# Planetary rover prototype for yard trials

**What and why**
A robotics team needs a wheeled rover with a camera mast and an instrument arm. In an outdoor sand yard it must find a rock, drive to it and set an instrument against it.

**Volume and cost**
- Two a year.
- A premium product: trial time matters more than unit price.

**Size and load**
- Arm at rest: at most 1.5 m long, 850 mm wide and 1.2 m high.
- At most 75 kg, plus 10 kg of equipment on deck.
- No damage from someone leaning on the rear deck: 300 N m of pitching moment.

**Driving**
- At least 130 m/h.
- Sand slopes of 15°, in any heading.
- All wheels stay down with 100 mm rocks under two diagonally opposite wheels.
- 180 mm clear under the body on level ground.
- Nothing air-filled, so that results carry over to flight rovers.
- Four hours at an average of 150 W.

**Seeing**
- Stereo camera at least 850 mm above ground.
- Pan 140° each way; tilt from 50° down to 25° up.

**Arm**
- Carries a close-up camera, brush, spectrometer and contact probe, about 0.5 kg together, plus 0.25 kg.
- Reaches at least 650 mm from its shoulder to the spectrometer's face.
- Each instrument can meet a flat rock alone.

**Safety**
- A stop on the rover and one by radio, both cutting drive power.
- One stuck contact in the drive supply must not keep the drives live.
- Wheels and arm hold still without power.

**Yard and service**
- Fine abrasive sand, dew and light rain.
- Battery and electronics come out without disturbing mast or arm.

## Design

**What the yard asks**

My working mass is 60 kg, but a tally by assembly gives about 67 kg. I size with the heavier figure. With 10 kg on deck each wheel carries 77 × 9.81 / 4 = 189 N; I allow twice that on a rock. A 15° slope pulls back with 77 × 9.81 × sin 15° = 196 N.

**Decisions**

1. **Four wheels on two rockers.** A rigid frame would lift a wheel on diagonal rocks. Six wheels would add two of 4.2 kg each and pass the 75 kg limit even before their drives. With a 650 mm wheelbase, the diagonal 100 mm rocks tilt the rockers asin(100/650) = 8.9° in opposite senses. Stops stand at 15°.

2. **Bevel differential inside the body.** Four mitre gears, module 3 with 20 teeth, give the body the rockers' mean pitch. A swing bar would take a strip of deck and put its links in the sand. The gear case is milled to 112 mm across, because its four faces set the mesh. At 300 N m each idler stub takes 300 / (2 × 0.0254) = 5.9 kN, and its 25 mm journal sees a little over 80 MPa.

3. **Skid steering.** Steering actuators would add four more driven axes. A turn on the spot drags the wheels sideways, but with a friction of 1 a wheel on level ground can push no harder than its load of 189 N. Each drive gives 40 / 0.152 = 263 N.

4. **Sprung metal wheels.** A rigid rim would pass every knock to the reducer. Each 304 mm wheel has sixteen hoops of 0.91 mm spring stainless 301. Hoops with folded grousers alternate with hoops whose treads lap underneath, so that the spot welds work in shear. Stiffness and fatigue life need testing.

5. **The drive inside the axle.** A 36 mm motor with an 18:1 planetary stage gives 0.6 N m, so 40 N m needs at least another 67:1. A 100:1 strain wave set at 70 % gives 42 N m. The outer bearing's middle lies 1.5 mm from the wheel's middle, so the wheel's weight falls almost wholly on it. A greased labyrinth and a lip seal on a hardened sleeve face the sand.

6. **Hollow rockers.** They are 22 mm plates of 6061, routed out to carry the wheel cables to the hollow pivot shafts. Covers on foam gaskets close them, and taper plugs shut and drain their ducts.

7. **A folded tub under a plate deck.** The tub is 3.04 mm 5052 sheet. End walls, bulkheads and a 9.53 mm deck stiffen it. Masts and arm occupy the deck, so battery and electronics leave through the floor, each on its own hatch. The battery holds 25.6 × 25 = 640 Wh.

8. **Two masts.** The front one lifts the stereo camera to 974 mm. The rear one holds the antenna away from it. Both are 48 × 2 mm tube. A bought pan-tilt unit has self-locking worms.

9. **Five arm joints, the last a turret.** A tool changer would need exposed couplings in dust. Four instruments round a disc need only one more rotation. Links of 240 and 240 mm, then 151 mm to the turret and 99 mm to the spectrometer's face, reach 730 mm. The disc is cut back to 90 mm behind three instruments, so their faces lead.

**Arm torque, stretched out with payload**

The shoulder, elbow, wrist and turret needs are estimates still to be tested. Motor output is taken through 100:1 at 70 %.

| Joint | Need, N m | Motor gives | Reducer rating |
|---|---:|---:|---:|
| Yaw, 15° side slope | 4.2 | 5.3 | 5 |
| Shoulder | 13.4 | 24.5 | 24 |
| Elbow | 7.5 | 10.5 | 7.8 |
| Wrist | 2.8 | 10.5 | 5 |
| Turret | 0.4 | 3.5 | 5 |

The yaw figure is (13.4 + 3.95 × 9.81 × 0.073) × sin 15°. Crossed roller bearings carry tilting loads at every joint. The upper arm's 20 × 1.5 mm tube sees 13,400 / 375 = 36 MPa.

**Power, stops and cable paths**

- The stop button's two contacts and the radio relay drop two relays in series. The precharge relay draws from between them, so the first one cuts it too. The computer tries each main relay at every start; trying the second also shows a precharge contact that is stuck shut.
- Spring brakes hold the wheels and four arm joints. The turret is nearly balanced and relies on its reducer.
- Nine servo boards share one CAN line.
- Motor shafts fill the joints' centres, so the arm leads run behind the tubes and loop round the joints. A clip on the deck bracket takes their pull.
- Leads between a hatch module and the rest of the rover have 300 mm to spare.

**Making two a year**

- No piece justifies a mould or die.
- Tub, hatches, straps, brackets and covers: laser-cut 5052, folded where needed; the hatches' gasket grooves are milled.
- Deck, end walls and rockers: routed 6061 plate, with round pocket corners for the cutter.
- Hubs, axles, flanges and joint shafts: turned, with reducer seat and motor pilot in one chucking where they share a piece. Highly loaded ones are 7075.
- Pivot shafts: turned from 17-4PH stainless bar, already aged to H1025.
- Idler stubs: turned stainless 303.
- Joint housings and lugs: milled 6061. Arm tubes are sawn or bent, then glued and pinned.
- Gaskets: laser-cut foam.
- Bought: motors, reducers, gears, bearings, seals, battery, computer, radio, cameras, instruments, pan-tilt unit and connectors.

**Assembly and service**

1. Press the nuts into the tub; bed the walls in sealant.
2. Bolt in the gear case with its idlers.
3. Push in each pivot as a cartridge until its shoulder meets the case; shim its flange.
4. Fit the rockers, lay their cables and close them.
5. Build each drive in the open, slide it into its hub, then bolt on and plug in the wheel.
6. Add the side panels, then raise battery and electronics on their hatches.
7. Fit the equipped deck, the masts, the socket bracket and then the arm.

For a battery change, remove the hatch's side screws, loosen the others, slide it to the wide ends of its keyholes and lower it by two handles.

**Check against the brief**

- Length, width, height: met; about 1,343, 744 and 1,076 mm at rest. The tilted camera's lead stays below 1,090 mm.
- Mass: met on both estimates, 67 kg at most against 75; weigh the first rover.
- Deck load, 10 kg: met for the plate: 98 N midway between bulkheads 270 mm apart puts 24 MPa on a 100 mm strip of 4.03 mm pocket floor. The wheels wait for the hoops' sum below; prove on the first rover.
- Leaning person: met by the sums for differential and pivots; not shown for the wheels. Even at the deck's rear edge, 412 mm behind the middle, 300 N m takes a push of 728 N, so each rear wheel takes at least 189 + 728 / 4 + 300 / (2 × 0.65) = 602 N; work out the hoops' stress before release, and thicken them if they would yield. Then prove on the first rover. The pivot keys are the differential's tightest spot. Each shaft takes 150 N m, or 12 kN on a flank of 12 × 3.3 mm. That is 300 MPa, above the yield of annealed 303, so these shafts are 17-4PH stainless aged to H1025, which yields near 1,000 MPa. The C45 key and gear bear about the same pressure, so both are ordered with a yield of at least 370 MPa, which quenched and tempered C45 gives.
- Speed: met; 16°/s at 152 mm radius is 153 m/h, or 130 with 15 % slip; measure the slip in the yard.
- Slope: torque met, 1,052 N against 196 N; tipping met, as even in the worst diagonal heading a wheel lifts only with the centre of mass about 220 / tan 15° = 820 mm up, and most of the mass lies no higher than the deck, at 417 mm; grip in sand to be tested.
- Diagonal rocks: met for rocker travel, 8.9° of 15°; climbing them to be tested.
- Clearance: met, 208 mm under the side panels. Beside the wheels the rocker ends come down to 107 mm.
- Nothing air-filled: met.
- Running time: met only with a new battery; 640 / 150 = 4.3 h. Four hours take 600 Wh, so losing over 6 % to age or cold misses them; ask the buyer whether to fit a larger battery.
- Camera height: met, at least 926 mm through the tilt range.
- Pan and tilt: met; 160° each way, 60° down, 30° up.
- Arm reach: met, 730 mm.
- Arm payload: to be tested; the elbow has only 4 % in hand. Weigh its load before release; above 7.8 N m it needs a larger reducer.
- Each instrument alone on a flat rock: met; the faces lead the disc by at least 8 mm, and the closest neighbour stays 7 mm back.
- Stops: met by the circuit; prove before driving.
- One stuck supply contact: met by the circuit. Fed straight from the battery, a precharge relay stuck shut could leave the drives 1 A at 25.6 − 1 × 4.7 = 20.9 V. Fed from between the main relays, it is dead once the first one opens. Before the rover drives at all, bridge the precharge contact and prove that a stop still cuts the drives.
- Holding without power: to be tested at the turret, which has no brake; if it creeps, it needs a braked motor. The other brakes must hold at most 13.4 / (28 × 100) = 0.005 N m, at the shoulder; confirm their rating.
- Sand and rain: to be tested.
- Service: met, through the floor.
- Cost: not costed.

With the head level, the wrist's limit keeps the forearm from pointing more than 88° down. For a rock close to the wheels the rover must back away or tilt the head. A low one always needs the head tilted: the shoulder's axis is 453 mm up and the upper arm stops 20° below level, so a level head keeps the spectrometer's axis at least 453 − 240 × sin 20° − 240 = 131 mm above the ground.

design.py (build123d, millimetres) builds the pieces and their assembly, and ends with product, the parts list, where each made piece names the folder of its shop programs. Part 1 of 5:

FILE: design.py
"""Four-wheeled planetary rover: rocker chassis with a bevel differential, sprung metal wheels, two masts and a five-axis instrument arm."""

import math
from collections import defaultdict
from types import SimpleNamespace as Sizes

from build123d import *


# ---------------------------------------------------------------- standard threads and screws
PITCH = {2: 0.4, 2.5: 0.45, 3: 0.5, 4: 0.7, 5: 0.8, 6: 1, 8: 1, 12: 1, 15: 1}  # M8, M12 and M15 are fine threads
CLEAR = {2: 2.4, 2.5: 2.9, 3: 3.4, 4: 4.5, 5: 5.5, 6: 6.6}  # ISO 273, medium
CAP_HEAD = {2: (3.8, 1.5), 2.5: (4.5, 2), 3: (5.5, 2.5), 4: (7, 3), 5: (8.5, 4), 6: (10, 5)}  # ISO 4762: head, key
SUNK_HEAD = {2: (4.5, 1.3), 2.5: (5.6, 1.5), 3: (6.7, 2), 4: (9, 2.5), 5: (11.2, 3)}  # ISO 10642: head, key
BUTTON_HEAD = {3: (5.7, 2), 4: (7.6, 2.5), 5: (9.5, 3), 6: (10.5, 4)}  # ISO 7380: head, key
END_WASHER = {2.5: (2.7, 8, 0.8), 4: (4.3, 12, 1)}  # ISO 7093
THIN_NUT = {6: (10, 3), 12: (14, 2), 15: (17, 2)}  # ISO 4035 and panel nuts: across flats, thickness
CLINCH = {3: (4.2, 6.3, 1.5), 4: (5.4, 7.9, 2), 5: (6.4, 8.7, 2)}  # self-clinching nuts: shank, body, height
FRICTION_SHIM = 0.2  # under each flexspline, whose screws alone would let it slip
BREAK = 0.4  # lead-in on turned edges and bores, and the chamfer on cut edges of pieces too large to tumble
SLIP = 0.04  # play of a pilot, taken off the shaft
CLOSE = 0.01  # play of the pilots that centre a reducer, and of all bearings' journals: the inner rings slide on and are held endwise
SEAT_FIT, BUSH_FIT = 0.02, 0.04  # interference of the ball bearings' outer rings, which are ordered with C3 clearance, and of the idlers' bushes
ROLLER_D = 3  # crossed roller bearings slide into H7 seats and are clamped
BUSH = Sizes(d=8, bore=4, head=10, lip=1, long=3.5, squeeze=0.2)  # slit rubber; seals each hole that a thin lead passes
BOND = 0.15  # play of a glued spigot
# Push-pull plugs: sleeve, body, tail, and the pin that enters the socket
PLUG = Sizes(d=12, body=10.5, tail=9, long=28, pin=8, deep=6, m=12, back=12, across=16)  # m, back, across: thread, its length and hexagon of the panel socket
ARM_PLUG = Sizes(d=15, body=13.5, tail=12, long=32, pin=10.5, deep=7, m=15, back=16, across=18)
PLUG_KEY = Sizes(wide=1.4, high=0.5, play=0.1)  # every plug has one key on top, and a second at the angle of its circuit
ARM_KEYS, DATA_KEY, RADIO_KEY, CHARGE_KEY = {"A": 60, "B": 100, "C": 150}, 60, 150, 100  # A: yaw and shoulder, B: elbow and wrist, C: turret and instruments
PLUG_TAIL, PLUG_GRIP, SOCKET_NOSE = 8, 10, 3  # lengths of the collet nut, of the cable that it holds, and of a socket in front of its panel
BOOT = Sizes(long=28, tip=10, squeeze=0.2)  # bend relief on loop A, at the deck

# ---------------------------------------------------------------- wheels
WHEELBASE, TRACK = 650, 600
WHEEL_R = 152  # over the grousers
WHEEL_TURN = -6
AXLE_Z = WHEEL_R * math.cos(math.radians(WHEEL_TURN))
BLADES = 16
BLADE = Sizes(t=0.91, wide=30, root=92, tread=142, flat=80, bend=3.7, tab=17, tab_end=76, tab_wide=24, shoe=76)  # root, tread, tab_end: radii
LAP_END = BLADE.wide / 2 + 0.2  # from the middle of a blade to the lap under it: its hoop goes in past the lap, and 10 is left for the welds
BLADE_PCD, BLADE_M = 164, 4  # long bolts, screwed into the cone
CONE = Sizes(d=182, rim=40, flat=122, top=62, t=4, bore=84, room=152, crown=70)
RIM = Sizes(d=174, bore=154)  # spacer between the blades' tabs
CLAMP = Sizes(d=176, bore=150, t=4.76)
CAP = Sizes(d=120, t=4, boss=85, top=72, dish=66, floor=63, spigot=78, low=52, pcd=98, n=6, turn=22, m=5)
FLANGE = Sizes(d=62, low=47.5, top=58, boss=22, tip=66, pcd=52, n=12, m=3, gland=(58.8, 3.3))  # carries the reducer's torque to the cap

# ---------------------------------------------------------------- wheel drive, along its axis from the wheel's middle
WHEEL_GEAR = Sizes(size=20, od=70, w=7.5, pcd=62, n=12, hole=3, m=3, long=33.5, pd=50.8, boss=32, shim=32, bore=16, bpcd=24, bn=8, bhole=3.5, bm=3, p=4.7, hub=20.9)  # its circular spline is ordered tapped
WHEEL_MOTOR = Sizes(d=36, gear=33, can=28, brake=15, coder=8, boss=22, pcd=28, n=4, m=3, shaft=9, flat=8, neck=7.5, tip=19.2, end_m=4, socket=None)
WHEEL_BEARING = (50, 65, 7)
WHEEL_SEAL = (60, 80, 8)
SLEEVE = Sizes(bore=55, long=20)  # hardened track for the seal, set with retaining compound
STUB = Sizes(bore=37.5, collar=54, inner=-50, outer=-5, pcd=44, n=12, turn=15, m=3)  # inner, outer: the bearings
STUB_HEAD = Sizes(d=76, motor=5, under=8, floor=11, room=55, spline=17.2, lip=3)
STUB_FLANGE = Sizes(d=82, t=10, pcd=70, n=6, m=6, pilot=56, pilot_h=3, recess=51, web=7)
HUB = Sizes(d=88, flange=110, t=10, start=-78, gap=0.5, rib=61)  # gap: of the labyrinth round the stub flange, which is packed with grease
CAP_RING, FLANGE_RING = (73, 3), (58, 2.5)  # O-rings round the cap and inside it, each squeezed by a sixth
SPACER_BORE = 50.3

# ---------------------------------------------------------------- chassis
BOX = Sizes(rear=-380, front=392, half=185, low=273, t=3.04, bend=3.04, lip=1.5)
DECK = Sizes(rear=-412, front=396, half=225, top=417, t=9.53, corner=4, pocket=5.5)
BOX_TOP, FLOOR_Z, INNER_HALF = DECK.top - DECK.t, BOX.low + BOX.t, BOX.half - BOX.t
WALL_T, WALL_M, BULKHEAD_X = 7.94, 4, 135
END_WALL = Sizes(t=12.7, rim=8, border=18, skin=3, corner=7, front=(-165, 45), rear=(-115, 125))  # its rim carries the deck's gasket; front, rear: the pocket that lightens it
WALL_XS = (BOX.rear + WALL_T / 2, -BULKHEAD_X, BULKHEAD_X, BOX.front - WALL_T / 2)
WALL_SIDE_Z = (300, 353)  # screws through the sides
WALL_FLOOR_Y = (-120, 0, 120)
REAR_DECK_Y, BULKHEAD_DECK_Y, FRONT_DECK_Y = (-168, -105, 0, 105, 168), (-168, -42, 42, 168), (-168, -100, -30, 30, 100, 168)
HATCH = Sizes(t=4.76, wide=354, opening=318, inset=10, lap=5.5, corner=6, seal=(8.6, 162.5), screw_y=171)  # battery, boards and computer come out through the floor; seal: as DECK_SEAL
KEYHOLE = Sizes(d=8.5, slide=9, lap=7.5)  # with its side screws out, the battery hatch hangs on the loosened others until it is slid to the right
HANDLE = Sizes(d=10, pitch=100, high=40, bend=14, m=5, y=142)  # under the battery hatch
GASKET = Sizes(wide=6, t=3, groove=7, deep=2, corner=4)  # closed frames of foam in the deck and both hatches, squeezed by a third
DECK_SEAL = (6.6, BOX.half - BOX.t / 2)  # the gasket's middle line: inside the walls' screws, and from the rover's middle
EARTH_SPOTS, EARTH_M = [(x, z) for x in (-200, 200) for z in (286, 340)] + [(-122, 311), (-122, 333)], 3  # screws in the right side, for the screens of the leads
REAR_BAY, FRONT_BAY = WALL_XS[:2], WALL_XS[2:]
WINDOW = Sizes(ys=(-105, 0, 105), wide=90, low=296, top=390, corner=12)  # cable ways in the bulkheads
DECK_POCKETS = [(x0, x1, *ys) for x0, x1 in ((-262, -148), (-122, -26)) for ys in ((-172, -6), (6, 172))] + [
    (-14, 122, 56, 172), (148, 350, 60, 172), (-14, 88, -58, 44), (-362, -276, -172, -66), (-362, -276, 98, 172)]
OVAL = Sizes(long=36, wide=13, t=2.28)
PANEL = Sizes(half=113, low=208, top=404, t=2.28, corner=2)
POST = Sizes(d=16, long=DECK.half - PANEL.t - BOX.half, m=6, deep=13, stud_m=5, stud_deep=11.5, stud_hole=5, stud_long=12, upper=(95, 386))
STOP_WASHER = Sizes(d=40, t=6.35)  # spreads a stop post's moment into the tub
EYES = [(-399, -207, 50), (-399, 207, -50), (372, -112, 0), (372, 112, 0)]  # x, y and turn
EYE_M = 6
SWITCH_Y, STOP_Z, TOGGLE_Z = -150, 368, 335
SWITCH_RECESS = Sizes(wide=33, low=314, top=390, skin=END_WALL.skin, corner=END_WALL.corner)  # the switches take a panel of 5 at most
STOP_HOLE, PANEL_HOLE = 22.3, 12.2
FUSE_AT, CHARGE_FUSE_AT, CHARGE_AT = (152, 375), (152, 345), (152, 315)  # y, z in the rear wall
FRONT_SOCKETS = [(-88, 350), (-70, 313), (-110, 313)]  # y, z, in the order of their keys
SOCKET_M = PLUG.m  # charging socket and fuse holders
FUSE_LONG, ISOLATOR = 48, (30, 30, 26)  # behind the rear wall
GLAND, MAST_GLAND = Sizes(m=20, pitch=1.5, d=21, corners=25.4, bore=13), Sizes(m=12, pitch=1.5, d=14, corners=17.3, bore=7)  # the small one stands inside the rear mast
GLANDS = [(-280, -40), (-2, -86), (290, 22)]  # rear fittings, deck box, front mast
CLIPS = [(-250, 192), (30, 192)]

# ---------------------------------------------------------------- rockers and differential
PIVOT_Z, ROCK = 326, 15
HUB_AT = (WHEELBASE / 2, AXLE_Z - PIVOT_Z)
ROCKER = Sizes(y=196, t=22, boss=48, end=44, neck=(113, -54), knee=(205, -54), shin=(147, -132), under=-88, corner=8, floor=4, pad=9, pad_half=30)
DUCT = Sizes(d=10.5, turn=150, z=12, end=56, m=12, pitch=1.5, plug=10, key=6, sunk=0.5)  # drilled from the rocker's end, across the motor's pocket into the hollow; a plug DIN 906 shuts and drains it
ROCKER_ROOM = [(16, 31, 14), (108, -64, 8), (201, -64, 8), (292, -117, 8), (262, -181, 8), (157, -126, 8), (157, -78, 8)]  # one half of the hollow
COVER = Sizes(t=1.52, m=3, inset=1, spots=[(22, 34), (68, -12), (165, -59), (232, -76), (296, -113.5), (254, -182), (203, -156), (152, -112), (60, -83)])
FOAM = Sizes(t=2, wide=6, rebate=2.5, deep=1.4, play=0.2)  # gaskets of the rocker's cover and lids, squeezed by 30 % in a rebate
STOP_ALONG = 80  # where the stop post meets the rocker's upper edge
PIVOT_BEARING, PIVOT_SEAL = (25, 47, 12), (30, 47, 7)
AXLE = Sizes(d=66, barrel=70, inner=46, flange=98, t=6.5, pcd=85, n=6, m=5, recess=56, bore=43, seat=165)
FLANGE_SHIM = 0.76  # chosen from 0.3 to 1.21, so that the barrel's shoulder bears on the differential case and sets the mesh
SHAFT = Sizes(flange=54, t=10, pcd=40, n=6, m=6, pilot=24, pilot_h=4, bore=14, mouth=16, step=105, end=19.3, groove=23.9, slot=1.3, relief=24.6, runout=2)
SHAFT_BUSH = Sizes(long=10, head=20, lip=1, hole=4.8, pitch=6)  # slit rubber; grips both wheel cables and shuts the shaft's mouth
SENSOR = Sizes(r=42.5, m=8, long=24, gap=1.5, magnet=(6, 5))
MITRE = Sizes(module=3, teeth=20, face=13, back=45, front=22.6, hub=48, backlash=0.2)
KEY = Sizes(wide=8, high=7, long=20, seat=4, at=34)  # DIN 6885
IDLER_BUSH = Sizes(bore=25, d=28, long=21.5, flange=35, t=1.5, bend=1.35)  # PTFE-lined; its flange takes the gear's thrust
IDLER = Sizes(flange=88, t=4, pcd=77, n=4, m=5, plug=51, root=1.2, play=0.1)  # root: radius at the journal's foot; play: behind the circlip
CASE_TUBE = Sizes(wide=114.3, wall=9.53, corner=3)  # as extruded
CASE = Sizes(wide=112, high=2 * (PIVOT_Z - FLOOR_Z), corner=3, m=4, pitch=90, lid=1.9, grommet=25)  # wide: milled to 0.05 both ways, since these four faces set the mesh
CASE.wall = CASE_TUBE.wall - (CASE_TUBE.wide - CASE.wide) / 2
CASE_SPOTS = [(i * (CASE.wide - CASE.wall) / 2, j * CASE.pitch / 2) for i in (-1, 1) for j in (-1, 1)]
WHEEL_PLUG = Sizes(d=16, high=16, tail=20, tail_d=9, lead=11, pin=10, deep=5)  # on the back of each wheel motor; lead: where its cable leaves
PLUG_LID = Sizes(d=56, hole=44, rebate=51, t=1.52, pitch=66, ear=10, m=3)  # on the rocker's inner side, over that plug

# ---------------------------------------------------------------- supply and electronics
BATTERY = Sizes(x=sum(REAR_BAY) / 2, size=(175, 250, 110), groove=4, posts=(110, 15, -15), post_z=80)  # posts: charging lead, plus, minus
STRAP = Sizes(ys=(-75, 75), wide=25, t=2.28, bend=2.28, foot=20, m=5, hole=11, play=0.5)
PAD = Sizes(long=160, t=3, squeezed=2)  # foam under each strap
STRAP_HALF, STRAP_TOP = BATTERY.size[0] / 2 + STRAP.play, BATTERY.size[2] - BATTERY.groove + PAD.squeezed
STRAP_SPOTS = [(BATTERY.x + i * (STRAP_HALF + STRAP.t + STRAP.hole), y) for y in STRAP.ys for i in (-1, 1)]
COMPUTER = Sizes(at=(317, -96), size=(52, 116, 92), pitch=(36, 96), m=4)  # on the tray's hatch, in the same bay as the boards: no lead of the module goes round a wall
COMPUTER_PORT = Sizes(d=11, high=8, bore=6, deep=4, rows=(-6, 14), pitch=20, n=5)  # two rows on its top
IMU = Sizes(at=(360, -130), size=(30, 44, 16), pitch=32, m=3, lead=-8)  # on the hatch, in front of the computer
TRAY = Sizes(x=262, size=(228, 312), notch=(25, -34), t=2.28, corner=6, mount=15, m=4, standoff=8, standoff_d=4.2)  # notch: the corner that is cut away for the computer
TRAY_MOUNTS = [(-90, -125), (8, -125), (-90, 125), (90, 125), (90, 0)]
BOARD_T, BOARD_HOLE, BOARD_M = 1.6, 3.2, 3
SERVO = Sizes(size=(68, 56), pitch=(60, 48), spots=[(x, y) for y in (124, 62, 0) for x in (-74, 0, 74)], supply=(-29, 12), bus=(30, -12), motor=(3, 21))  # supply, bus, motor: sockets
POWER = Sizes(size=(132, 112), pitch=(122, 102), at=(-44, -93), battery=(-59.5, 12), poles=7.2, stop=(-59, -18), radio=(-59, -32), branches=[(12 * k, 48) for k in range(-4, 5)],
              computer=(-36, -49), mast=(59, 20), tools=(59, 6), bus_end=(48.4, 8))
BRANCH_FUSES = 4 * [5] + 5 * [2]  # amperes: wheels, then the arm

# ---------------------------------------------------------------- deck equipment
DECK_BOX = Sizes(at=(184, -86), size=(203, 77, 77), pitch=(170, 52), m=4, ports=(59, 21), side_port=(-88, 10))  # side_port: x, z on its left side
RADIO = Sizes(at=(-334, 60), size=(90, 60, 36), pitch=(56, 44), m=4, port_y=14, port_z=12, aerial_half=14)  # one socket for data, one for supply and stop loop
SMA = Sizes(m=6.35, pitch=0.706, stub=8, nut=8, grip=5, tail=4.2, long=16, coax=2.8, x=-12, z=18, lead_z=6)  # 1/4-36, on the radio's left side, for the aerial's lead
DATA_LEAD, SUPPLY_LEAD = 6, 4  # the radio's two cables
CAMERA_POST = Sizes(at=(-358, -40), wide=30, high=39, tilt=6, m=4, pitch=16)
CAMERA_PLATE = Sizes(rear=-46, front=20, wide=36, t=4.76, holes=(-33, -23), m=3)
BRACKET = Sizes(x=384, y=-71, wide=56, high=54, foot=94, back=72, t=3.04, couplers=[(-13, 41), (13, 41), (0, 19)], play=0.2, m=4, hole=22, hole_pitch=34)  # couplers: y, z, in the order of their keys
CLIP_Z, CLIP_M = 63, 5  # a P-clip on the bracket's back grips the six leads, 13.5 across, and takes the arm's pull off their plugs
P_CLIP_D = 13  # diameter of the cable, pipe or hose that it holds
P_CLIP_W = 12  # width of the steel band
P_CLIP_T = 0.8  # thickness of the band
P_CLIP_LINER = 1.5  # thickness of the rubber under the band
P_CLIP_BEND = 1.5  # inner radius of the upper leg's bend
P_CLIP_HOLE = 5.3  # screw hole
P_CLIP_HX = 14.0  # from the bundle's axis to the screw
P_CLIP_END = 20.0  # from the bundle's axis to the legs' end
P_CLIP_RUN = 6.21  # straight rubber on the lower leg
P_CLIP_ARC = 290  # how far the rubber goes round the loop
P_CLIP_WIDE = 14.4  # width over the rubber

# ---------------------------------------------------------------- masts
MAST = Sizes(d=48, wall=2, rear_x=153, front_x=348, rear_top=1005, front_top=764, spigot=30, bore=36, m=4, pin=8, port_down=42, port_turn=120, drip=26)
FOOT = Sizes(d=80, t=8, pcd=66, n=4, m=6, drain=4, drain_z=3.5)
COLLAR = Sizes(d=67, high=38, m=6)
HEAD = Sizes(neck=24, flare=6, d=62, high=36, bore=28, pcd=40, n=4, m=4)
PLATE_T = 12.7
FRONT_PLATE, REAR_PLATE = Sizes(size=(95, 95), x=0), Sizes(size=(108, 70), x=-6)
ANTENNA = Sizes(size=(68, 58, 22), pitch=(58, 48), m=4)
PAN_TILT = Sizes(base=22, pitch=(28, 74), m=4, axis=(5, 44), top=104, bar=8, bar_pitch=92)
YOKE = Sizes(rear=-39, front=14, high=58, wide=110, t=3.04, pitch=36, m=4, access=9)  # camera bracket, from the tilt axis
STEREO, DEPTH_CAMERA = Sizes(x=-8, size=(34, 130, 32)), Sizes(x=-12, size=(53, 58, 56))
TIE_ZS, REAR_TIE_Z = (632, 744), 1002
MAST_TIE = Sizes(bundle=13, wide=3.6, t=1.3, head=(7, 5, 5.6))
FERRITE = (5.6, 14, 26)  # bore, diameter, length

# ---------------------------------------------------------------- arm
YAW_AT = (257, -165)
SHOULDER_OUT, SHOULDER_DOWN = 73, 13
UPPER_ARM, FOREARM = 240, 240
UPPER_ANGLE, FORE_ANGLE = 48, -61  # above level
WRIST = Sizes(angle=82, rise=83, reach=151, bend=45)
TUBE = Sizes(d=20, wall=1.5, pin=3, pin_hole=2.98, pin_at=7)
ARM_LEAD, ARM_LOOP, TWIN_PITCH = 4.5, 8, 5  # twelve screened cores of 0.14 mm2; a loop has twice as many; two leads in one plug
ARM_TIE = Sizes(bundle=11, wide=2.5, t=1, head=(4.5, 3.5, 4), upper=(100, 165), fore=(80, 165), wrist=59)  # the leads lie behind the tubes
MOTOR_PLUG = Sizes(d=8, long=11, pin=6, deep=4)
INSTRUMENT_PLUG = Sizes(d=7, long=11, pin=5.4, deep=4)  # passes the can's holes on its lead
BASE = Sizes(wide=76, t=4.76, pitch=60, m=6, corner=7)
# Inside the joints, along the axis from the circular spline's seat toward the motor
SMALL_GEAR = Sizes(size=11, od=40, w=5, pcd=35, n=6, hole=2.9, m=2.5, long=25.8, pd=27.94, boss=17.5, shim=17.5, bore=7, bpcd=12.5, bn=6, bhole=2.4, bm=2, p=3.6, hub=12.5)
MEDIUM_GEAR = Sizes(size=14, od=50, w=6, pcd=44, n=6, hole=3.5, m=3, long=28.5, pd=35.56, boss=23, shim=23, bore=11, bpcd=17, bn=6, bhole=3.5, bm=3, p=4, hub=14.6)
LARGE_GEAR = Sizes(size=17, od=60, w=6.5, pcd=54, n=12, hole=3.5, m=3, long=32.5, pd=43.18, boss=27.2, shim=24.5, bore=11, bpcd=19, bn=6, bhole=3.5, bm=3, p=4.6, hub=18.8)
SMALL = Sizes(name="Joint", series="Joint", gear=SMALL_GEAR, d=48, head=48, room=30, bearing=(20, 36, 8), rollers=27.7, lip=29, retainer=9.5, ring_pcd=42, ring_screw=14, out_pcd=34, out_m=3, boss=27, spigot=14, flex_screw=10)
LARGE = Sizes(name="Shoulder", series="Shoulder", gear=LARGE_GEAR, d=58, head=66, room=45, bearing=(25, 41, 8), rollers=32.7, lip=34, retainer=6.5, ring_pcd=49, ring_screw=12, out_pcd=42, out_m=4, boss=37, spigot=22, flex_screw=12)
MEDIUM = Sizes(**{**vars(LARGE), "name": "Elbow", "gear": MEDIUM_GEAR, "d": 54, "head": 54, "room": 38, "retainer": 8.2, "ring_pcd": 47.5, "ring_screw": 14, "boss": 30, "spigot": 14})  # on the shoulder's bearing
JOINT = Sizes(top=11.8, cap=15.5, web=4, washer=3, gap=0.5, flange=6, pilot=16, pilot_h=2.5, ring_m=2, ring_n=8, nip=0.1, out_n=4, cord=3.5, gland=(1.2, 5.6))  # nip: the bearing stands proud of its seat
# coder: a multi-turn absolute encoder that counts on without power; socket: its bearing round the motor
WRIST_MOTOR = Sizes(d=26, gear=23, can=17, brake=12, coder=10, boss=13, pcd=19, n=3, m=2, shaft=5, flat=4.5, neck=6.9, tip=15, end_m=2.5, socket=45)
ELBOW_MOTOR = Sizes(**{**vars(WRIST_MOTOR), "neck": 5.5})
YAW_MOTOR = Sizes(**{**vars(WRIST_MOTOR), "gear": 15, "can": 11, "brake": 9, "socket": 90})
TURRET_MOTOR = Sizes(**{**vars(WRIST_MOTOR), "gear": 12, "can": 11, "brake": 0, "socket": -90})  # the turret is balanced, and its reducer holds it
SHOULDER_MOTOR = Sizes(d=32, gear=26, can=20, brake=14, coder=10, boss=16, pcd=24, n=3, m=2.5, shaft=8, flat=7, neck=4.4, tip=15, end_m=4, socket=60)
LUG = Sizes(t=7, block=6, spigot=14)  # behind the joints
SOCKET_BLOCK = 24  # the shoulder lug's block on the yaw joint's spigot
DISC = Sizes(d=208, t=3.04, m=3, flat=90, port_at=(-41, 0))  # flat: the rim is cut back behind the faces of three instruments
TURRET_SOCKET = Sizes(x=-38, size=(22, 26, 30), pitch=18, z=15)  # stands on the disc and takes the instruments' lead
CAN = Sizes(d=52, high=60.5, bore=48, top=4, port_z=44)
CAN_LID = Sizes(t=1.5, floor=2, spigot=9, bore=40, m=3, turn=172)
HUB_UNIT = Sizes(d=28, high=15, pcd=20, turns=(204, 262, 328, 28, 115), m=3, pitch=10)  # under the can's top, its sockets toward the lid; turns: to each instrument, and to the socket on the disc
# Instruments: bearing, diameter, inner and outer radius, axis below the disc, radii of the two screws
MICROSCOPE = Sizes(turn=216, d=56, inner=36, outer=103, down=31, screws=(64, 82), nose=11)
BRUSH = Sizes(turn=262, d=34, inner=54, outer=98, down=38, screws=(62, 80), case=28, nose=12, shaft=6, journal=8, gap=1)
TUFT = Sizes(d=3.5, long=8, free=5, pcd=21, n=8)  # round a ninth in the middle
SPECTROMETER = Sizes(turn=316, d=46, inner=42, outer=99, down=35, screws=(52, 80), nose=5)
PROBE = Sizes(turn=28, d=44, inner=42, outer=92, down=31, screws=(52, 80))
INSTRUMENTS = (MICROSCOPE, BRUSH, SPECTROMETER, PROBE)

# ---------------------------------------------------------------- ranges and ratings (N m, degrees a second)
RATIO = 100  # of every strain wave stage
WHEEL_RATING = dict(rated=40, peak=80, speed=16, brake=True)  # 0.6 N m at the gearhead, 70 % through the reducer; 150 m/h
ARM_LINKS = ["chassis", "shoulder link", "upper arm", "forearm", "wrist link", "turret"]
ELBOW_BEND, WRIST_BEND = FORE_ANGLE - UPPER_ANGLE, WRIST.angle - FORE_ANGLE  # from straight
WRIST_FREE = (-60, 170)  # from straight; further down the instrument head would meet the forearm
ARM_RATINGS = {
    "arm yaw": dict(range=(-120, 40), rated=5, peak=11, speed=10, brake=True),
    "shoulder": dict(range=(-20 - UPPER_ANGLE, 100 - UPPER_ANGLE), rated=24, peak=40, speed=10, brake=True),
    "elbow": dict(range=(-145 - ELBOW_BEND, 145 - ELBOW_BEND), rated=7.8, peak=20, speed=10, brake=True),
    "wrist": dict(range=[a - WRIST_BEND for a in WRIST_FREE], rated=5, peak=11, speed=15, brake=True),
    "turret": dict(range=(-175, 175), rated=2, peak=4, speed=15, brake=False),
}
BRUSH_RATING = dict(rated=0.03, peak=0.08, speed=3600, brake=False)
PAN_RANGE, TILT_RANGE = 160, (-60, 30)
MAST_RATING = dict(rated=3, peak=4, speed=30, brake=True)  # it has no brake, but worms that lock themselves

ABOVE, BELOW = (Align.CENTER, Align.CENTER, Align.MIN), (Align.CENTER, Align.CENTER, Align.MAX)
FLIP = Rot(180, 0, 0)
X, Y, Z = Vector(1, 0, 0), Vector(0, 1, 0), Vector(0, 0, 1)


# ================================================================ patterns, sketches and features
def polar(r, angle, centre=(0, 0)):
    return centre[0] + r * math.cos(math.radians(angle)), centre[1] + r * math.sin(math.radians(angle))


def circle_of(pcd, n, turn=0):
    return [polar(pcd / 2, turn + 360 * k / n) for k in range(n)]


def corners_of(pitch, centre=(0, 0)):
    return [(centre[0] + i * pitch[0] / 2, centre[1] + j * pitch[1] / 2) for i in (-1, 1) for j in (-1, 1)]


def both_ways(half):
    return half + [(-p[0], *p[1:]) for p in half[::-1]]


def frame(origin, z, x=None):
    return Location(Plane(origin=origin, z_dir=z, x_dir=x))


def from_above(spots, z):
    return [Pos(x, y, z) for x, y in spots]


def from_below(spots, z):
    return [Pos(x, y, z) * FLIP for x, y in spots]


def tangent_angle(point, centre, r, side):
    """Where on a circle the tangent from a point touches it."""
    dx, dy = point[0] - centre[0], point[1] - centre[1]
    return math.degrees(math.atan2(dy, dx) + side * math.acos(r / math.hypot(dx, dy)))


def outline(points):
    """A face through corners (x, y) or (x, y, radius)."""
    corners, ends, edges = [Vector(p[0], p[1]) for p in points], [], []
    for k, p in enumerate(points):
        here = corners[k]
        back, on = (corners[k - 1] - here).normalized(), (corners[(k + 1) % len(points)] - here).normalized()
        r, half = p[2] if len(p) > 2 else 0, math.acos(max(-1, min(1, back.dot(on)))) / 2
        ends.append((here + back * r / math.tan(half), here + (back + on).normalized() * r * (1 / math.sin(half) - 1), here + on * r / math.tan(half)) if r else (here, None, here))
    for before, (a, middle, b) in zip(ends[-1:] + ends, ends):
        if (a - before[2]).length > 1e-6:
            edges.append(Edge.make_line(before[2], a))
        if middle is not None:
            edges.append(Edge.make_three_point_arc(a, middle, b))
    face = Face(Wire(edges))
    return face if face.normal_at().Z > 0 else -face


def section(points, broken=BREAK):
    """Half section of a round piece through (diameter, z) or (diameter, z, radius); square outside corners are chamfered."""
    ps = [Vector(p[0] / 2, p[1]) for p in points]
    sense = sum(a.cross(b).Z for a, b in zip(ps, ps[1:] + ps[:1]))
    cut = []
    for k, here in enumerate(ps):
        back, on = ps[k - 1] - here, ps[(k + 1) % len(ps)] - here
        if broken and len(points[k]) == 2 and here.X > 0 and abs(back.dot(on)) < 1e-6 and on.cross(back).Z * sense > 0:
            size = min(broken, back.length / 2.5, on.length / 2.5)
            cut += [tuple(here + way.normalized() * size)[:2] for way in (back, on)]
        else:
            cut.append((here.X, here.Y, *points[k][2:]))
    return Plane.XZ * outline(cut)


def strip(points, t, bend):
    """Section of a bent strip: one face runs through the points, the metal lies to its left."""
    ps, near, far = [Vector(*p) for p in points], [], []
    ways = [(b - a).normalized() for a, b in zip(ps, ps[1:])]
    for k, p in enumerate(ps):
        a, b = ways[max(k - 1, 0)], ways[min(k, len(ways) - 1)]
        q, turn = p + Z.cross(a + b) * t / (1 + a.dot(b)), a.cross(b).Z
        r = bend[k] if isinstance(bend, dict) else bend
        near.append((p.X, p.Y, 0 if abs(turn) < 1e-6 else r + t * (turn > 0)))
        far.append((q.X, q.Y, 0 if abs(turn) < 1e-6 else r + t * (turn < 0)))
    return outline(near + far[::-1])


def grown(face, by):
    return Face(face.outer_wire().offset_2d(by))


def border(face, outside, inside):
    """A closed frame along a face's edge."""
    return grown(face, outside) - grown(face, -inside)


def journal(bearing):
    return bearing[0] - CLOSE


def bearing_seat(bearing):
    return bearing[1] - SEAT_FIT


def drill(places, d, depth):
    with Locations(*places):
        Cylinder(d / 2, depth, align=BELOW, mode=Mode.SUBTRACT)


def tap(places, m, depth):
    """Blind thread; the core hole goes on by three pitches."""
    drill(places, m, depth)
    drill(places, round(m - PITCH[m], 2), depth + 3 * PITCH[m])


def countersink(places, m, depth):
    drill(places, CLEAR[m], depth)
    with Locations(*places):
        Cone(CLEAR[m] / 2, SUNK_HEAD[m][0] / 2, (SUNK_HEAD[m][0] - CLEAR[m]) / 2, align=BELOW, mode=Mode.SUBTRACT)


def seat(place, d, depth):
    """A bore with its lead-in."""
    drill([place], d, depth)
    with Locations(place):
        Cone(d / 2, d / 2 + BREAK, BREAK, align=BELOW, mode=Mode.SUBTRACT)


def block(size, at=(0, 0, 0), corner=0, mode=Mode.ADD):
    """A block that stands on the point, with round upright corners."""
    extrude(Pos(*at) * outline([(i * size[0] / 2, j * size[1] / 2, corner) for i, j in ((-1, -1), (1, -1), (1, 1), (-1, 1))]), size[2], mode=mode)


def break_outline(plate, size=BREAK):
    """Chamfers a plain plate all round, on both faces."""
    if size:
        rims = plate.edges().group_by(Axis.Z)
        chamfer(rims[0] + rims[-1], size)


def barrel(place, d, long, mode=Mode.ADD):
    with Locations(place):
        Cylinder(d / 2, long, align=ABOVE, mode=mode)


# ================================================================ wheel
BLADE_SPOTS = circle_of(BLADE_PCD, BLADES, 180 / BLADES)
CAP_SPOTS = circle_of(CAP.pcd, CAP.n, CAP.turn)
FLANGE_SPOTS = circle_of(FLANGE.pcd, FLANGE.n)
TAB_FACE = BLADE.tab + BLADE.t
HUB_END = CONE.top - CONE.t
CUP_END = STUB_HEAD.spline + WHEEL_GEAR.long - WHEEL_GEAR.p
FLANGE_FOOT = CUP_END + FRICTION_SHIM
STUB_SPOTS = circle_of(STUB.pcd, STUB.n, STUB.turn)
STUB_FOOT = ROCKER.y + ROCKER.t - TRACK / 2
STUB_END = STUB_FOOT + STUB_FLANGE.t


def blade_with(tread):
    """A spring hoop with its own length of tread, which runs through these points. x is radial, z along the axle."""
    b = BLADE
    arch = (b.tread - b.root) / 2
    side = [(b.tab_end, b.tab), (b.root + b.t, b.tab), (b.root + b.t, b.flat / 2 + arch - b.t), (b.tread - b.t, b.flat / 2 + arch - b.t)]
    bends = dict(enumerate([0, b.bend] + 4 * [arch - b.t] + [b.bend, 0]))
    with BuildPart() as blade:
        extrude(Plane.XZ * strip(side + [(x, -z) for x, z in side[::-1]], b.t, bends), b.wide / 2, both=True)
        extrude(strip(tread + [(x, -y) for x, y in tread[::-1]], b.t, b.bend), b.shoe / 2, both=True)
        for s in (-1, 1):  # the tabs narrow toward the hub
            extrude(outline([(b.tab_end, s * b.tab_wide / 2), (b.tab_end + 9, s * b.wide / 2), (b.tab_end, s * b.wide / 2)]), b.flat / 2, both=True, mode=Mode.SUBTRACT)
        drill([Pos(BLADE_PCD / 2, 0, b.flat / 2)], CLEAR[BLADE_M], b.flat)
    return blade.part


def make_blade():
    """Every second blade: both edges of its tread are turned up as grousers."""
    under, half = BLADE.tread - BLADE.t, 180 / BLADES + math.degrees(BLADE.t / BLADE.tread)
    return blade_with([polar(WHEEL_R, half), (under, under * math.tan(math.radians(half)))])


def make_lap_blade():
    """The blades between: their treads run on under both neighbours, where the welds lie in shear and off the ground."""
    under, step = BLADE.tread - BLADE.t, 360 / BLADES
    knee = (under - BLADE.tread * math.cos(math.radians(step))) / math.sin(math.radians(step))
    return blade_with([polar(LAP_END, 90 - step, polar(under, -step)), (BLADE.tread, -knee)])


def make_wheel_cone():
    c = CONE
    with BuildPart() as cone:
        revolve(section([(c.bore, HUB_END), (HUB.flange + 6, HUB_END), (c.room, c.rim + 4), (c.room, TAB_FACE), (c.d - 6, TAB_FACE), (c.d, TAB_FACE + 3),
                         (c.d, c.rim), (c.d - 26, c.top - 8.5, c.crown), (c.flat, c.top), (c.bore, c.top)]), Axis.Z)
        drill(from_above(CAP_SPOTS, c.top), CLEAR[CAP.m], c.t)
        tap(from_below(BLADE_SPOTS, TAB_FACE), BLADE_M, 12)
    return cone.part


def make_wheel_rim():
    with BuildPart() as rim:
        revolve(section([(RIM.bore, -BLADE.tab), (RIM.d, -BLADE.tab), (RIM.d, BLADE.tab), (RIM.bore, BLADE.tab)]), Axis.Z)
        drill(from_above(BLADE_SPOTS, BLADE.tab), CLEAR[BLADE_M], 2 * BLADE.tab)
    return rim.part


def make_clamp_ring():
    with BuildPart() as ring:
        Cylinder(CLAMP.d / 2, CLAMP.t, align=ABOVE)
        Hole(CLAMP.bore / 2)
        drill(from_above(BLADE_SPOTS, CLAMP.t), CLEAR[BLADE_M], CLAMP.t)
    return ring.part


def make_hub_cap():
    c, spigot, groove = CAP, CAP.spigot - CLOSE, CAP_RING[0]
    with BuildPart() as cap:
        revolve(section([(FLANGE.boss, FLANGE.top), (FLANGE.d + 1, FLANGE.top), (FLANGE.d + 1, c.low), (spigot, c.low), (spigot, c.low + 2), (groove, c.low + 2),
                         (groove, c.low + 6), (spigot, c.low + 6), (spigot, CONE.top), (c.d, CONE.top), (c.d, CONE.top + c.t), (c.boss, CONE.top + c.t),
                         (c.boss, c.top), (c.dish, c.top), (c.dish, c.floor), (FLANGE.boss, c.floor)]), Axis.Z)
        countersink(from_above(CAP_SPOTS, CONE.top + c.t), c.m, c.t)
        drill(from_above(FLANGE_SPOTS, c.floor), CLEAR[FLANGE.m], c.floor - FLANGE.top)
    return cap.part


def make_drive_flange():
    """Its threads are blind, and an O-ring lies outside them, so the cap's screws let no dust in."""
    f, g, (gland, deep) = FLANGE, WHEEL_GEAR, FLANGE.gland
    with BuildPart() as flange:
        revolve(section([(0, CUP_END - 3), (g.bore - CLOSE, CUP_END - 3), (g.bore - CLOSE, FLANGE_FOOT), (g.boss, FLANGE_FOOT), (g.boss, f.low), (f.d, f.low), (f.d, f.top - deep),
                         (gland, f.top - deep), (gland, f.top), (f.boss - CLOSE, f.top), (f.boss - CLOSE, f.tip), (0, f.tip)]), Axis.Z)
        tap(from_above(FLANGE_SPOTS, f.top), f.m, 7.8)
        tap(from_below(circle_of(g.bpcd, g.bn), FLANGE_FOOT), g.bm, 8.5)
    return flange.part


def make_bearing_spacer():
    """Between the wheel bearings' inner rings, so that the stub flange clamps both."""
    low = STUB.inner + WHEEL_BEARING[2]
    with BuildPart() as spacer:
        revolve(section([(SPACER_BORE, low), (STUB.collar, low), (STUB.collar, STUB.outer), (SPACER_BORE, STUB.outer)], 0.3), Axis.Z)
    return spacer.part


def make_wheel_hub():
    h, od, wide, pilot = HUB, bearing_seat(WHEEL_BEARING), WHEEL_BEARING[2], CONE.bore - SLIP
    mouth, ledge = STUB_FLANGE.d + 2 * h.gap, STUB_END + h.gap
    with BuildPart() as hub:
        revolve(section([(WHEEL_SEAL[1], ledge), (mouth, ledge), (mouth, h.start), (h.d, h.start), (h.d, HUB_END - h.t), (h.flange, HUB_END - h.t), (h.flange, HUB_END), (pilot, HUB_END),
                         (pilot, CONE.top - 0.5), (CAP.spigot + 1.2, CONE.top - 0.5), (CAP.spigot, CONE.top - 2), (CAP.spigot, STUB.outer + wide + 1), (od, STUB.outer + wide + 1), (od, STUB.outer),
                         (h.rib, STUB.outer), (h.rib, STUB.inner + wide), (od, STUB.inner + wide), (od, STUB.inner - 3),
                         (WHEEL_SEAL[1], STUB.inner - 3)]), Axis.Z)
        drill(from_above(CAP_SPOTS, HUB_END), CAP.m, h.t)
    return hub.part


def make_stub_axle():
    """The motor lies in its bore, and the reducer is built on its head before it goes into the hub."""
    s, h, g, m, d = STUB, STUB_HEAD, WHEEL_GEAR, WHEEL_MOTOR, journal(WHEEL_BEARING)
    shoulder = s.outer + WHEEL_BEARING[2]
    with BuildPart() as stub:
        revolve(section([(s.bore, STUB_END), (d, STUB_END), (d, shoulder), (s.collar, shoulder), (s.collar, h.under), (h.d, h.under), (h.d, h.spline + h.lip), (g.od, h.spline + h.lip),
                         (g.od, h.spline), (h.room, h.spline), (h.room, h.floor), (m.boss, h.floor), (m.boss, h.motor), (s.bore, h.motor)]), Axis.Z)
        drill(from_above(circle_of(g.pcd, g.n), h.spline), CLEAR[g.m], h.spline - h.under)
        countersink(from_above(circle_of(m.pcd, m.n), h.floor), m.m, h.floor - h.motor)
        tap(from_below(STUB_SPOTS, STUB_END), s.m, 8)
    return stub.part


def make_stub_flange():
    """Joins the stub axle to the rocker; its neck carries the seal's sleeve."""
    # The neck is faced to suit, so that it nips the bearings' inner rings by 0.03
    f, pilot, neck, socket = STUB_FLANGE, STUB_FLANGE.pilot - SLIP, SLEEVE.bore - SLIP, WHEEL_BEARING[0] + SLIP
    with BuildPart() as flange:
        revolve(section([(STUB.bore, STUB_END - f.web), (f.recess, STUB_END - f.web), (f.recess, STUB_FOOT - f.pilot_h), (pilot, STUB_FOOT - f.pilot_h), (pilot, STUB_FOOT), (f.d, STUB_FOOT),
                         (f.d, STUB_END), (neck, STUB_END), (neck, STUB.inner), (socket, STUB.inner), (socket, STUB_END), (STUB.bore, STUB_END)]), Axis.Z)
        drill(from_below(circle_of(f.pcd, f.n), STUB_FOOT), f.m, f.t)
        drill(from_above(STUB_SPOTS, STUB_END), CLEAR[STUB.m], f.web)
    return flange.part


# ================================================================ rockers and differential
SLOPE = tangent_angle(ROCKER.neck, (0, 0), ROCKER.boss, 1)  # the normal of the rocker's upper edge
STOP_AT = polar(STOP_ALONG, SLOPE + ROCK - 90, polar(ROCKER.boss + POST.d / 2, SLOPE + ROCK))
POST_SPOTS = [(s * x, z) for x, z in ((STOP_AT[0], PIVOT_Z + STOP_AT[1]), POST.upper) for s in (1, -1)]  # the stops first
DUCT_MOUTHS = [frame((x, y, DUCT.z), (-dx, -dy, 0)) for (x, y), (dx, dy) in zip(both_ways([polar(-ROCKER.end, DUCT.turn, HUB_AT)]), both_ways([polar(1, DUCT.turn)]))]
LID_SPOTS = circle_of(PLUG_LID.pitch, 2, 90)
AXLE_SPOTS, AXLE_FOOT = circle_of(AXLE.pcd, AXLE.n), BOX.half + FLANGE_SHIM
IDLER_GROOVE = (MITRE.front - IDLER.play - SHAFT.slot, MITRE.front - IDLER.play)
RELIEF = (AXLE.inner + PIVOT_BEARING[2] + SHAFT.runout, AXLE.seat - SHAFT.runout)  # between the shaft's journals


def rocker_outline(cut_off=0):
    """Seen from outside, the pivot at the origin; with cut_off it ends so far short of each axle."""
    r = ROCKER
    upper, lower = (polar(r.end, tangent_angle(p, HUB_AT, r.end, side), HUB_AT) for p, side in ((r.knee, -1), (r.shin, 1)))
    if cut_off:
        mid, way = Vector(*polar(cut_off, DUCT.turn, HUB_AT)), Vector(*polar(1, DUCT.turn))
        upper, lower = (tuple(a + (b - a) * (mid - a).dot(way) / (b - a).dot(way))[:2] + (3,) for a, b in ((Vector(*r.knee), Vector(*upper)), (Vector(*r.shin), Vector(*lower))))
    half = [(*r.neck, r.corner), (*r.knee, r.corner), upper, lower, (*r.shin, r.corner), (r.shin[0], r.under, r.corner)]
    return outline([(0, r.boss / math.sin(math.radians(SLOPE)), r.boss)] + both_ways(half))


def make_rocker():
    """A hollow beam: the wheel cables run in it, from the pivot shaft to the drives. Cover, stub flanges and lids each lie on an unbroken rim."""
    r, axles, ((x0, y0, _), (x1, y1, _)) = ROCKER, both_ways([HUB_AT]), ROCKER_ROOM[:2]
    deep = [(r.pad_half, y0 + (y1 - y0) * (r.pad_half - x0) / (x1 - x0), 5), *ROCKER_ROOM[1:], (r.pad_half, ROCKER_ROOM[-1][1], 5)]
    with BuildPart() as rocker:
        extrude(rocker_outline(), r.t)
        with Locations(*axles):
            Cylinder(r.end, r.t, align=ABOVE)
        break_outline(rocker)
        extrude(Pos(0, 0, r.pad) * outline(both_ways(ROCKER_ROOM)), r.t, mode=Mode.SUBTRACT)
        for s in (-1, 1):  # deeper on either side of the shaft's pad
            extrude(Pos(0, 0, r.floor) * outline([(s * x, y, corner) for x, y, corner in deep]), r.t, mode=Mode.SUBTRACT)
        extrude(Pos(0, 0, r.t - FOAM.deep) * grown(outline(both_ways(ROCKER_ROOM)), FOAM.rebate), FOAM.deep, dir=Z, mode=Mode.SUBTRACT)
        drill(from_above(axles, r.t), STUB_FLANGE.pilot, r.t - r.floor)
        drill(from_above(axles, r.floor), PLUG_LID.hole, r.floor)
        drill(from_below(axles, 0), PLUG_LID.rebate, FOAM.deep)
        drill(DUCT_MOUTHS, DUCT.d, r.end + DUCT.end)
        drill(DUCT_MOUTHS, DUCT.m, r.end - PLUG_LID.hole / 2)
        tap([Pos(*axle) * p for axle in axles for p in from_below(LID_SPOTS, 0)], PLUG_LID.m, 8)
        drill([Pos(0, 0, r.pad)], SHAFT.pilot, r.pad)
        drill(from_above(circle_of(SHAFT.pcd, SHAFT.n, 0), r.pad), CLEAR[SHAFT.m], r.pad)
        drill([Pos(*axle) * p for axle in axles for p in from_above(circle_of(STUB_FLANGE.pcd, STUB_FLANGE.n), r.t)], CLEAR[STUB_FLANGE.m], r.t)
        drill([Pos(0, SENSOR.r, r.t)], SENSOR.magnet[0] + 0.1, r.t)
        tap(from_above(both_ways(COVER.spots), r.t), COVER.m, 8)
    return rocker.part


def make_rocker_cover(broken=BREAK):
    with BuildPart() as cover:
        extrude(grown(rocker_outline(STUB_FLANGE.d / 2 - COVER.inset / 2), -COVER.inset), COVER.t, dir=Z)
        if broken:  # the inner edge lies on the rocker
            chamfer(cover.edges().group_by(Axis.Z)[-1], broken)
        drill(from_above(both_ways(COVER.spots), COVER.t), CLEAR[COVER.m], COVER.t)
    return cover.part


def make_cover_gasket():
    outside = FOAM.rebate - FOAM.play
    with BuildPart() as gasket:
        extrude(border(outline(both_ways(ROCKER_ROOM)), outside, FOAM.wide - outside), FOAM.t, dir=Z)
    return gasket.part


def make_lid_gasket():
    r = PLUG_LID.rebate / 2 - FOAM.play
    with BuildPart() as gasket:
        Cylinder(r, FOAM.t, align=ABOVE)
        Hole(r - FOAM.wide)
    return gasket.part


def make_plug_lid():
    p = PLUG_LID
    with BuildPart() as lid:
        with BuildSketch() as plan:
            Circle(p.d / 2)
            SlotCenterToCenter(p.pitch, p.ear, rotation=90)
            fillet(plan.vertices().filter_by(lambda v: p.d / 4 < abs(v.Y) < p.d / 2), 3)
        extrude(amount=p.t)
        drill(from_above(LID_SPOTS, p.t), CLEAR[p.m], p.t)
    return lid.part


def make_axle_tube():
    """z is the distance from the rover's middle."""
    a, od, wide, d, top = AXLE, bearing_seat(PIVOT_BEARING), PIVOT_BEARING[2], AXLE.d - SLIP, AXLE_FOOT + AXLE.t
    with BuildPart() as tube:
        revolve(section([(od, a.inner), (d, a.inner), (d, CASE.wide / 2), (a.barrel, CASE.wide / 2), (a.barrel, AXLE_FOOT), (a.flange, AXLE_FOOT), (a.flange, top), (a.recess, top),
                         (a.recess, BOX.half), (od, BOX.half), (od, a.seat), (a.bore, a.seat), (a.bore, a.inner + wide), (od, a.inner + wide)]), Axis.Z)
        drill(from_above(AXLE_SPOTS, top), CLEAR[a.m], a.t)
        drill([Pos(0, SENSOR.r, top)], SENSOR.m, a.t)
    return tube.part


def make_flange_shim():
    with BuildPart() as shim:
        Cylinder(AXLE.flange / 2, FLANGE_SHIM, align=ABOVE)
        Hole(AXLE.barrel / 2 + 0.2)
        drill(from_above(AXLE_SPOTS, FLANGE_SHIM), CLEAR[AXLE.m], FLANGE_SHIM)
        drill([Pos(0, SENSOR.r, FLANGE_SHIM)], SENSOR.m + 0.6, FLANGE_SHIM)
    return shim.part


def make_rocker_shaft():
    s, d, shoulder, pilot = SHAFT, journal(PIVOT_BEARING), AXLE.seat + PIVOT_BEARING[2], SHAFT.pilot - SLIP
    with BuildPart() as shaft:
        revolve(section([(s.bore, s.end), (d, s.end), (d, MITRE.front - s.slot, 0), (s.groove, MITRE.front - s.slot), (s.groove, MITRE.front), (d, MITRE.front, 0),
                         (d, RELIEF[0], 0), (s.relief, RELIEF[0]), (s.relief, RELIEF[1]), (d, RELIEF[1], 0), (d, shoulder),
                         (PIVOT_SEAL[0], shoulder), (PIVOT_SEAL[0], ROCKER.y - s.t), (s.flange, ROCKER.y - s.t), (s.flange, ROCKER.y),
                         (pilot, ROCKER.y), (pilot, ROCKER.y + s.pilot_h), (s.mouth, ROCKER.y + s.pilot_h), (s.mouth, s.step), (s.bore, s.step - 0.36)]), Axis.Z)
        drill(from_above(circle_of(s.pcd, s.n), ROCKER.y), s.m, s.t)
        with BuildSketch(Plane((0, PIVOT_BEARING[0] / 2 - KEY.seat, KEY.at), Z, Y)):
            SlotOverall(KEY.long, KEY.wide)
        extrude(amount=KEY.high, mode=Mode.SUBTRACT)
    return shaft.part


def make_differential_case():
    c = CASE
    with BuildPart() as case:
        block((c.wide, c.wide, c.high), (0, 0, -c.high / 2))
        block((c.wide - 2 * c.wall, c.wide - 2 * c.wall, c.high), (0, 0, -c.high / 2), mode=Mode.SUBTRACT)
        for way in (X, -X, Y, -Y):
            seat(frame(way * c.wide / 2, way), AXLE.d, c.wall)
        for way in (X, -X):
            drill([frame(way * c.wide / 2, way, Z.cross(way)) * p for p in from_above(circle_of(IDLER.pcd, IDLER.n, 45), 0)], IDLER.m, c.wall)
        tap(from_above(CASE_SPOTS, c.high / 2) + from_below(CASE_SPOTS, -c.high / 2), c.m, 10)
    return case.part


def make_differential_lid():
    with BuildPart() as lid:
        block((CASE.wide, CASE.wide, CASE.lid), corner=CASE.corner)
        Hole(CASE.grommet / 2)
        drill(from_above(CASE_SPOTS, CASE.lid), CLEAR[CASE.m], CASE.lid)
    return lid.part

def make_idler_stub():
    """The two stubs bear the body's whole pitch moment: 300 N m puts 5.9 kN on each, and bends its journal with 85 MPa."""
    i, b, (z0, z1), face, plug = IDLER, IDLER_BUSH, IDLER_GROOVE, CASE.wide / 2, AXLE.d - SLIP
    d, collar = b.bore - SLIP, MITRE.back + b.t
    with BuildPart() as stub:
        revolve(section([(0, SHAFT.end), (d, SHAFT.end), (d, z0, 0), (SHAFT.groove, z0), (SHAFT.groove, z1), (d, z1, 0), (d, collar, i.root), (b.flange, collar), (b.flange, i.plug),
                         (plug, i.plug), (plug, face), (i.flange, face), (i.flange, face + i.t), (0, face + i.t)]), Axis.Z)
        drill(from_above(circle_of(i.pcd, i.n, 45), face + i.t), CLEAR[i.m], i.t)
    return stub.part


def make_post():
    with BuildPart() as post:
        revolve(section([(0, 0), (POST.d, 0), (POST.d, POST.long), (0, POST.long)]), Axis.Z)
        tap([FLIP], POST.m, POST.deep)
        tap([Pos(0, 0, POST.long)], POST.stud_m, POST.stud_deep)
    return post.part


def make_stop_washer():
    with BuildPart() as washer:
        Cylinder(STOP_WASHER.d / 2, STOP_WASHER.t, align=ABOVE)
        Hole(CLEAR[POST.m] / 2)
    return washer.part


# ================================================================ box and deck
MOUNT_SPOTS = [(TRAY.x + x, y) for x, y in TRAY_MOUNTS]
COMPUTER_SPOTS = corners_of(COMPUTER.pitch, COMPUTER.at)
IMU_FEET = [(0, s * IMU.pitch / 2) for s in (-1, 1)]
IMU_SPOTS = [(IMU.at[0], IMU.at[1] + y) for _, y in IMU_FEET]
DECK_SPOTS = [(x, y) for x, ys in zip(WALL_XS, (REAR_DECK_Y, BULKHEAD_DECK_Y, BULKHEAD_DECK_Y, FRONT_DECK_Y)) for y in ys]
KEYHOLE_SPOTS = [(x, y + KEYHOLE.slide) for x in REAR_BAY for y in WALL_FLOOR_Y]  # their wide ends
HANDLE_SPOTS = [(BATTERY.x, s * HANDLE.y) for s in (-1, 1)]
HANDLE_FEET = corners_of((HANDLE.pitch, 2 * HANDLE.y), (BATTERY.x, 0))
CAMERA_POST_SPOTS = [(CAMERA_POST.at[0], CAMERA_POST.at[1] + s * CAMERA_POST.pitch / 2) for s in (-1, 1)]
UNIT_SPOTS = corners_of(DECK_BOX.pitch, DECK_BOX.at) + corners_of(RADIO.pitch, RADIO.at) + CAMERA_POST_SPOTS
BRACKET_SOCKETS = [frame((0, y, z), X, Z) for y, z in BRACKET.couplers]
BRACKET_SPOTS = corners_of((BRACKET.foot - 2 * BRACKET.hole, BRACKET.hole_pitch), (BRACKET.x - BRACKET.foot / 2, BRACKET.y))
BRACKET_CLIP = frame((BRACKET.t - BRACKET.foot, 0, CLIP_Z), X, Y)
CLIP_SCREW, CLIP_AXIS = BRACKET_CLIP * Pos(P_CLIP_HX, 0), P_CLIP_D / 2 + P_CLIP_LINER + P_CLIP_T
STANDOFF_SPOTS = [p for at in SERVO.spots for p in corners_of(SERVO.pitch, at)] + corners_of(POWER.pitch, POWER.at)
RIGHT = frame((0, 0, 0), -Y, X)  # x forward, y up, z out of the right side
SIDES = {"right": RIGHT, "left": Rot(0, 0, 180) * RIGHT}
ACROSS = frame((0, 0, 0), X, Y)  # x to the left, y up, z forward


def floor_spots(xs):
    return [(x, y) for x in xs for y in WALL_FLOOR_Y]


def side_spots(bay):
    """Two screws in each short side of a hatch."""
    return corners_of(((bay[1] - bay[0]) / 3, 2 * HATCH.screw_y), (sum(bay) / 2, 0))


def gasket_line(xs, seal):
    """The middle line of a gasket between two walls."""
    x0, x1, half = xs[0] + seal[0], xs[-1] - seal[0], seal[1]
    return outline([(x, y, GASKET.corner) for x, y in ((x0, -half), (x1, -half), (x1, half), (x0, half))])


def gasket_groove(line, z):
    extrude(Pos(0, 0, z) * border(line, GASKET.groove / 2, GASKET.groove / 2), GASKET.deep, dir=Z, mode=Mode.SUBTRACT)


def box_gasket(line):
    with BuildPart() as gasket:
        extrude(border(line, GASKET.wide / 2, GASKET.wide / 2), GASKET.t, dir=Z)
    return gasket.part


def make_deck_gasket():
    return box_gasket(gasket_line(WALL_XS, DECK_SEAL))


def make_battery_gasket():
    return box_gasket(gasket_line(REAR_BAY, HATCH.seal))


def make_tray_gasket():
    return box_gasket(gasket_line(FRONT_BAY, HATCH.seal))


def make_tub(broken=BREAK):
    b = BOX
    with BuildPart() as tub:
        extrude(Plane.YZ.offset(b.rear - b.lip) * strip([(-b.half, BOX_TOP), (-b.half, b.low), (b.half, b.low), (b.half, BOX_TOP)], b.t, b.bend), b.front - b.rear + 2 * b.lip)
        if broken:  # both edges of each lip
            ends = tub.edges().group_by(Axis.X)
            chamfer((ends[0] + ends[-1]).filter_by(lambda edge: edge.center().Z < BOX_TOP - b.t), broken)
        for side in SIDES.values():
            wall = lambda spots: [side * p for p in from_above(spots, b.half)]
            drill(wall([(0, PIVOT_Z)]), AXLE.barrel + 0.4, b.t)
            drill(wall([(x, y + PIVOT_Z) for x, y in AXLE_SPOTS]), CLINCH[AXLE.m][0], b.t)
            drill(wall([(0, PIVOT_Z + SENSOR.r)]), SENSOR.m + 0.6, b.t)
            drill(wall(POST_SPOTS), CLEAR[POST.m], b.t)
        drill([RIGHT * p for p in from_above(EARTH_SPOTS, b.half)], CLINCH[EARTH_M][0], b.t)
        drill([frame((x, s * b.half, z), Y * s) for x in WALL_XS for z in WALL_SIDE_Z for s in (-1, 1)], CLEAR[WALL_M], b.t)
        drill(from_below(floor_spots(WALL_XS) + CASE_SPOTS, b.low), CLEAR[WALL_M], b.t)
        for x0, x1 in (REAR_BAY, FRONT_BAY):
            block((x1 - x0 - 2 * HATCH.inset, HATCH.opening, b.t), ((x0 + x1) / 2, 0, b.low), HATCH.corner / 2, Mode.SUBTRACT)
        drill(from_below(side_spots(REAR_BAY) + side_spots(FRONT_BAY), b.low), CLINCH[WALL_M][0], b.t)
    return tub.part


def make_battery_hatch(broken=BREAK):
    """Closes the rear bay from below, and carries the battery."""
    h, k, (x0, x1) = HATCH, KEYHOLE, REAR_BAY
    with BuildPart() as hatch:
        block((x1 - x0 + 2 * k.lap, h.wide, h.t), ((x0 + x1) / 2, 0, 0), h.corner)
        break_outline(hatch, broken)
        with BuildSketch():
            with Locations(*[(x, y + k.slide / 2) for x, y in floor_spots(REAR_BAY)]):
                SlotCenterToCenter(k.slide, CLEAR[WALL_M], rotation=90)
                with Locations((0, k.slide / 2)):
                    Circle(k.d / 2)
        extrude(amount=h.t, mode=Mode.SUBTRACT)
        if broken:  # the slots keep their whole land for the screws' heads
            with Locations(*from_below(KEYHOLE_SPOTS, 0)):
                Cone(k.d / 2, k.d / 2 + broken, broken, align=BELOW, mode=Mode.SUBTRACT)
        gasket_groove(gasket_line(REAR_BAY, h.seal), h.t - GASKET.deep)
        drill(from_above(side_spots(REAR_BAY), h.t), CLEAR[WALL_M], h.t)
        drill(from_above(STRAP_SPOTS, h.t), CLEAR[STRAP.m], h.t)
        drill(from_above(HANDLE_FEET, h.t), CLEAR[HANDLE.m], h.t)
    return hatch.part


def make_tray_hatch(broken=BREAK):
    """Closes the front bay from below, and carries the tray, the computer and the inertial unit."""
    h, (x0, x1) = HATCH, FRONT_BAY
    with BuildPart() as hatch:
        block((x1 - x0 + 2 * h.lap, h.wide, h.t), ((x0 + x1) / 2, 0, 0), h.corner)
        break_outline(hatch, broken)
        gasket_groove(gasket_line(FRONT_BAY, h.seal), h.t - GASKET.deep)
        drill(from_above(floor_spots(FRONT_BAY) + side_spots(FRONT_BAY) + MOUNT_SPOTS + COMPUTER_SPOTS, h.t), CLEAR[WALL_M], h.t)
        drill(from_above(IMU_SPOTS, h.t), CLEAR[IMU.m], h.t)
    return hatch.part
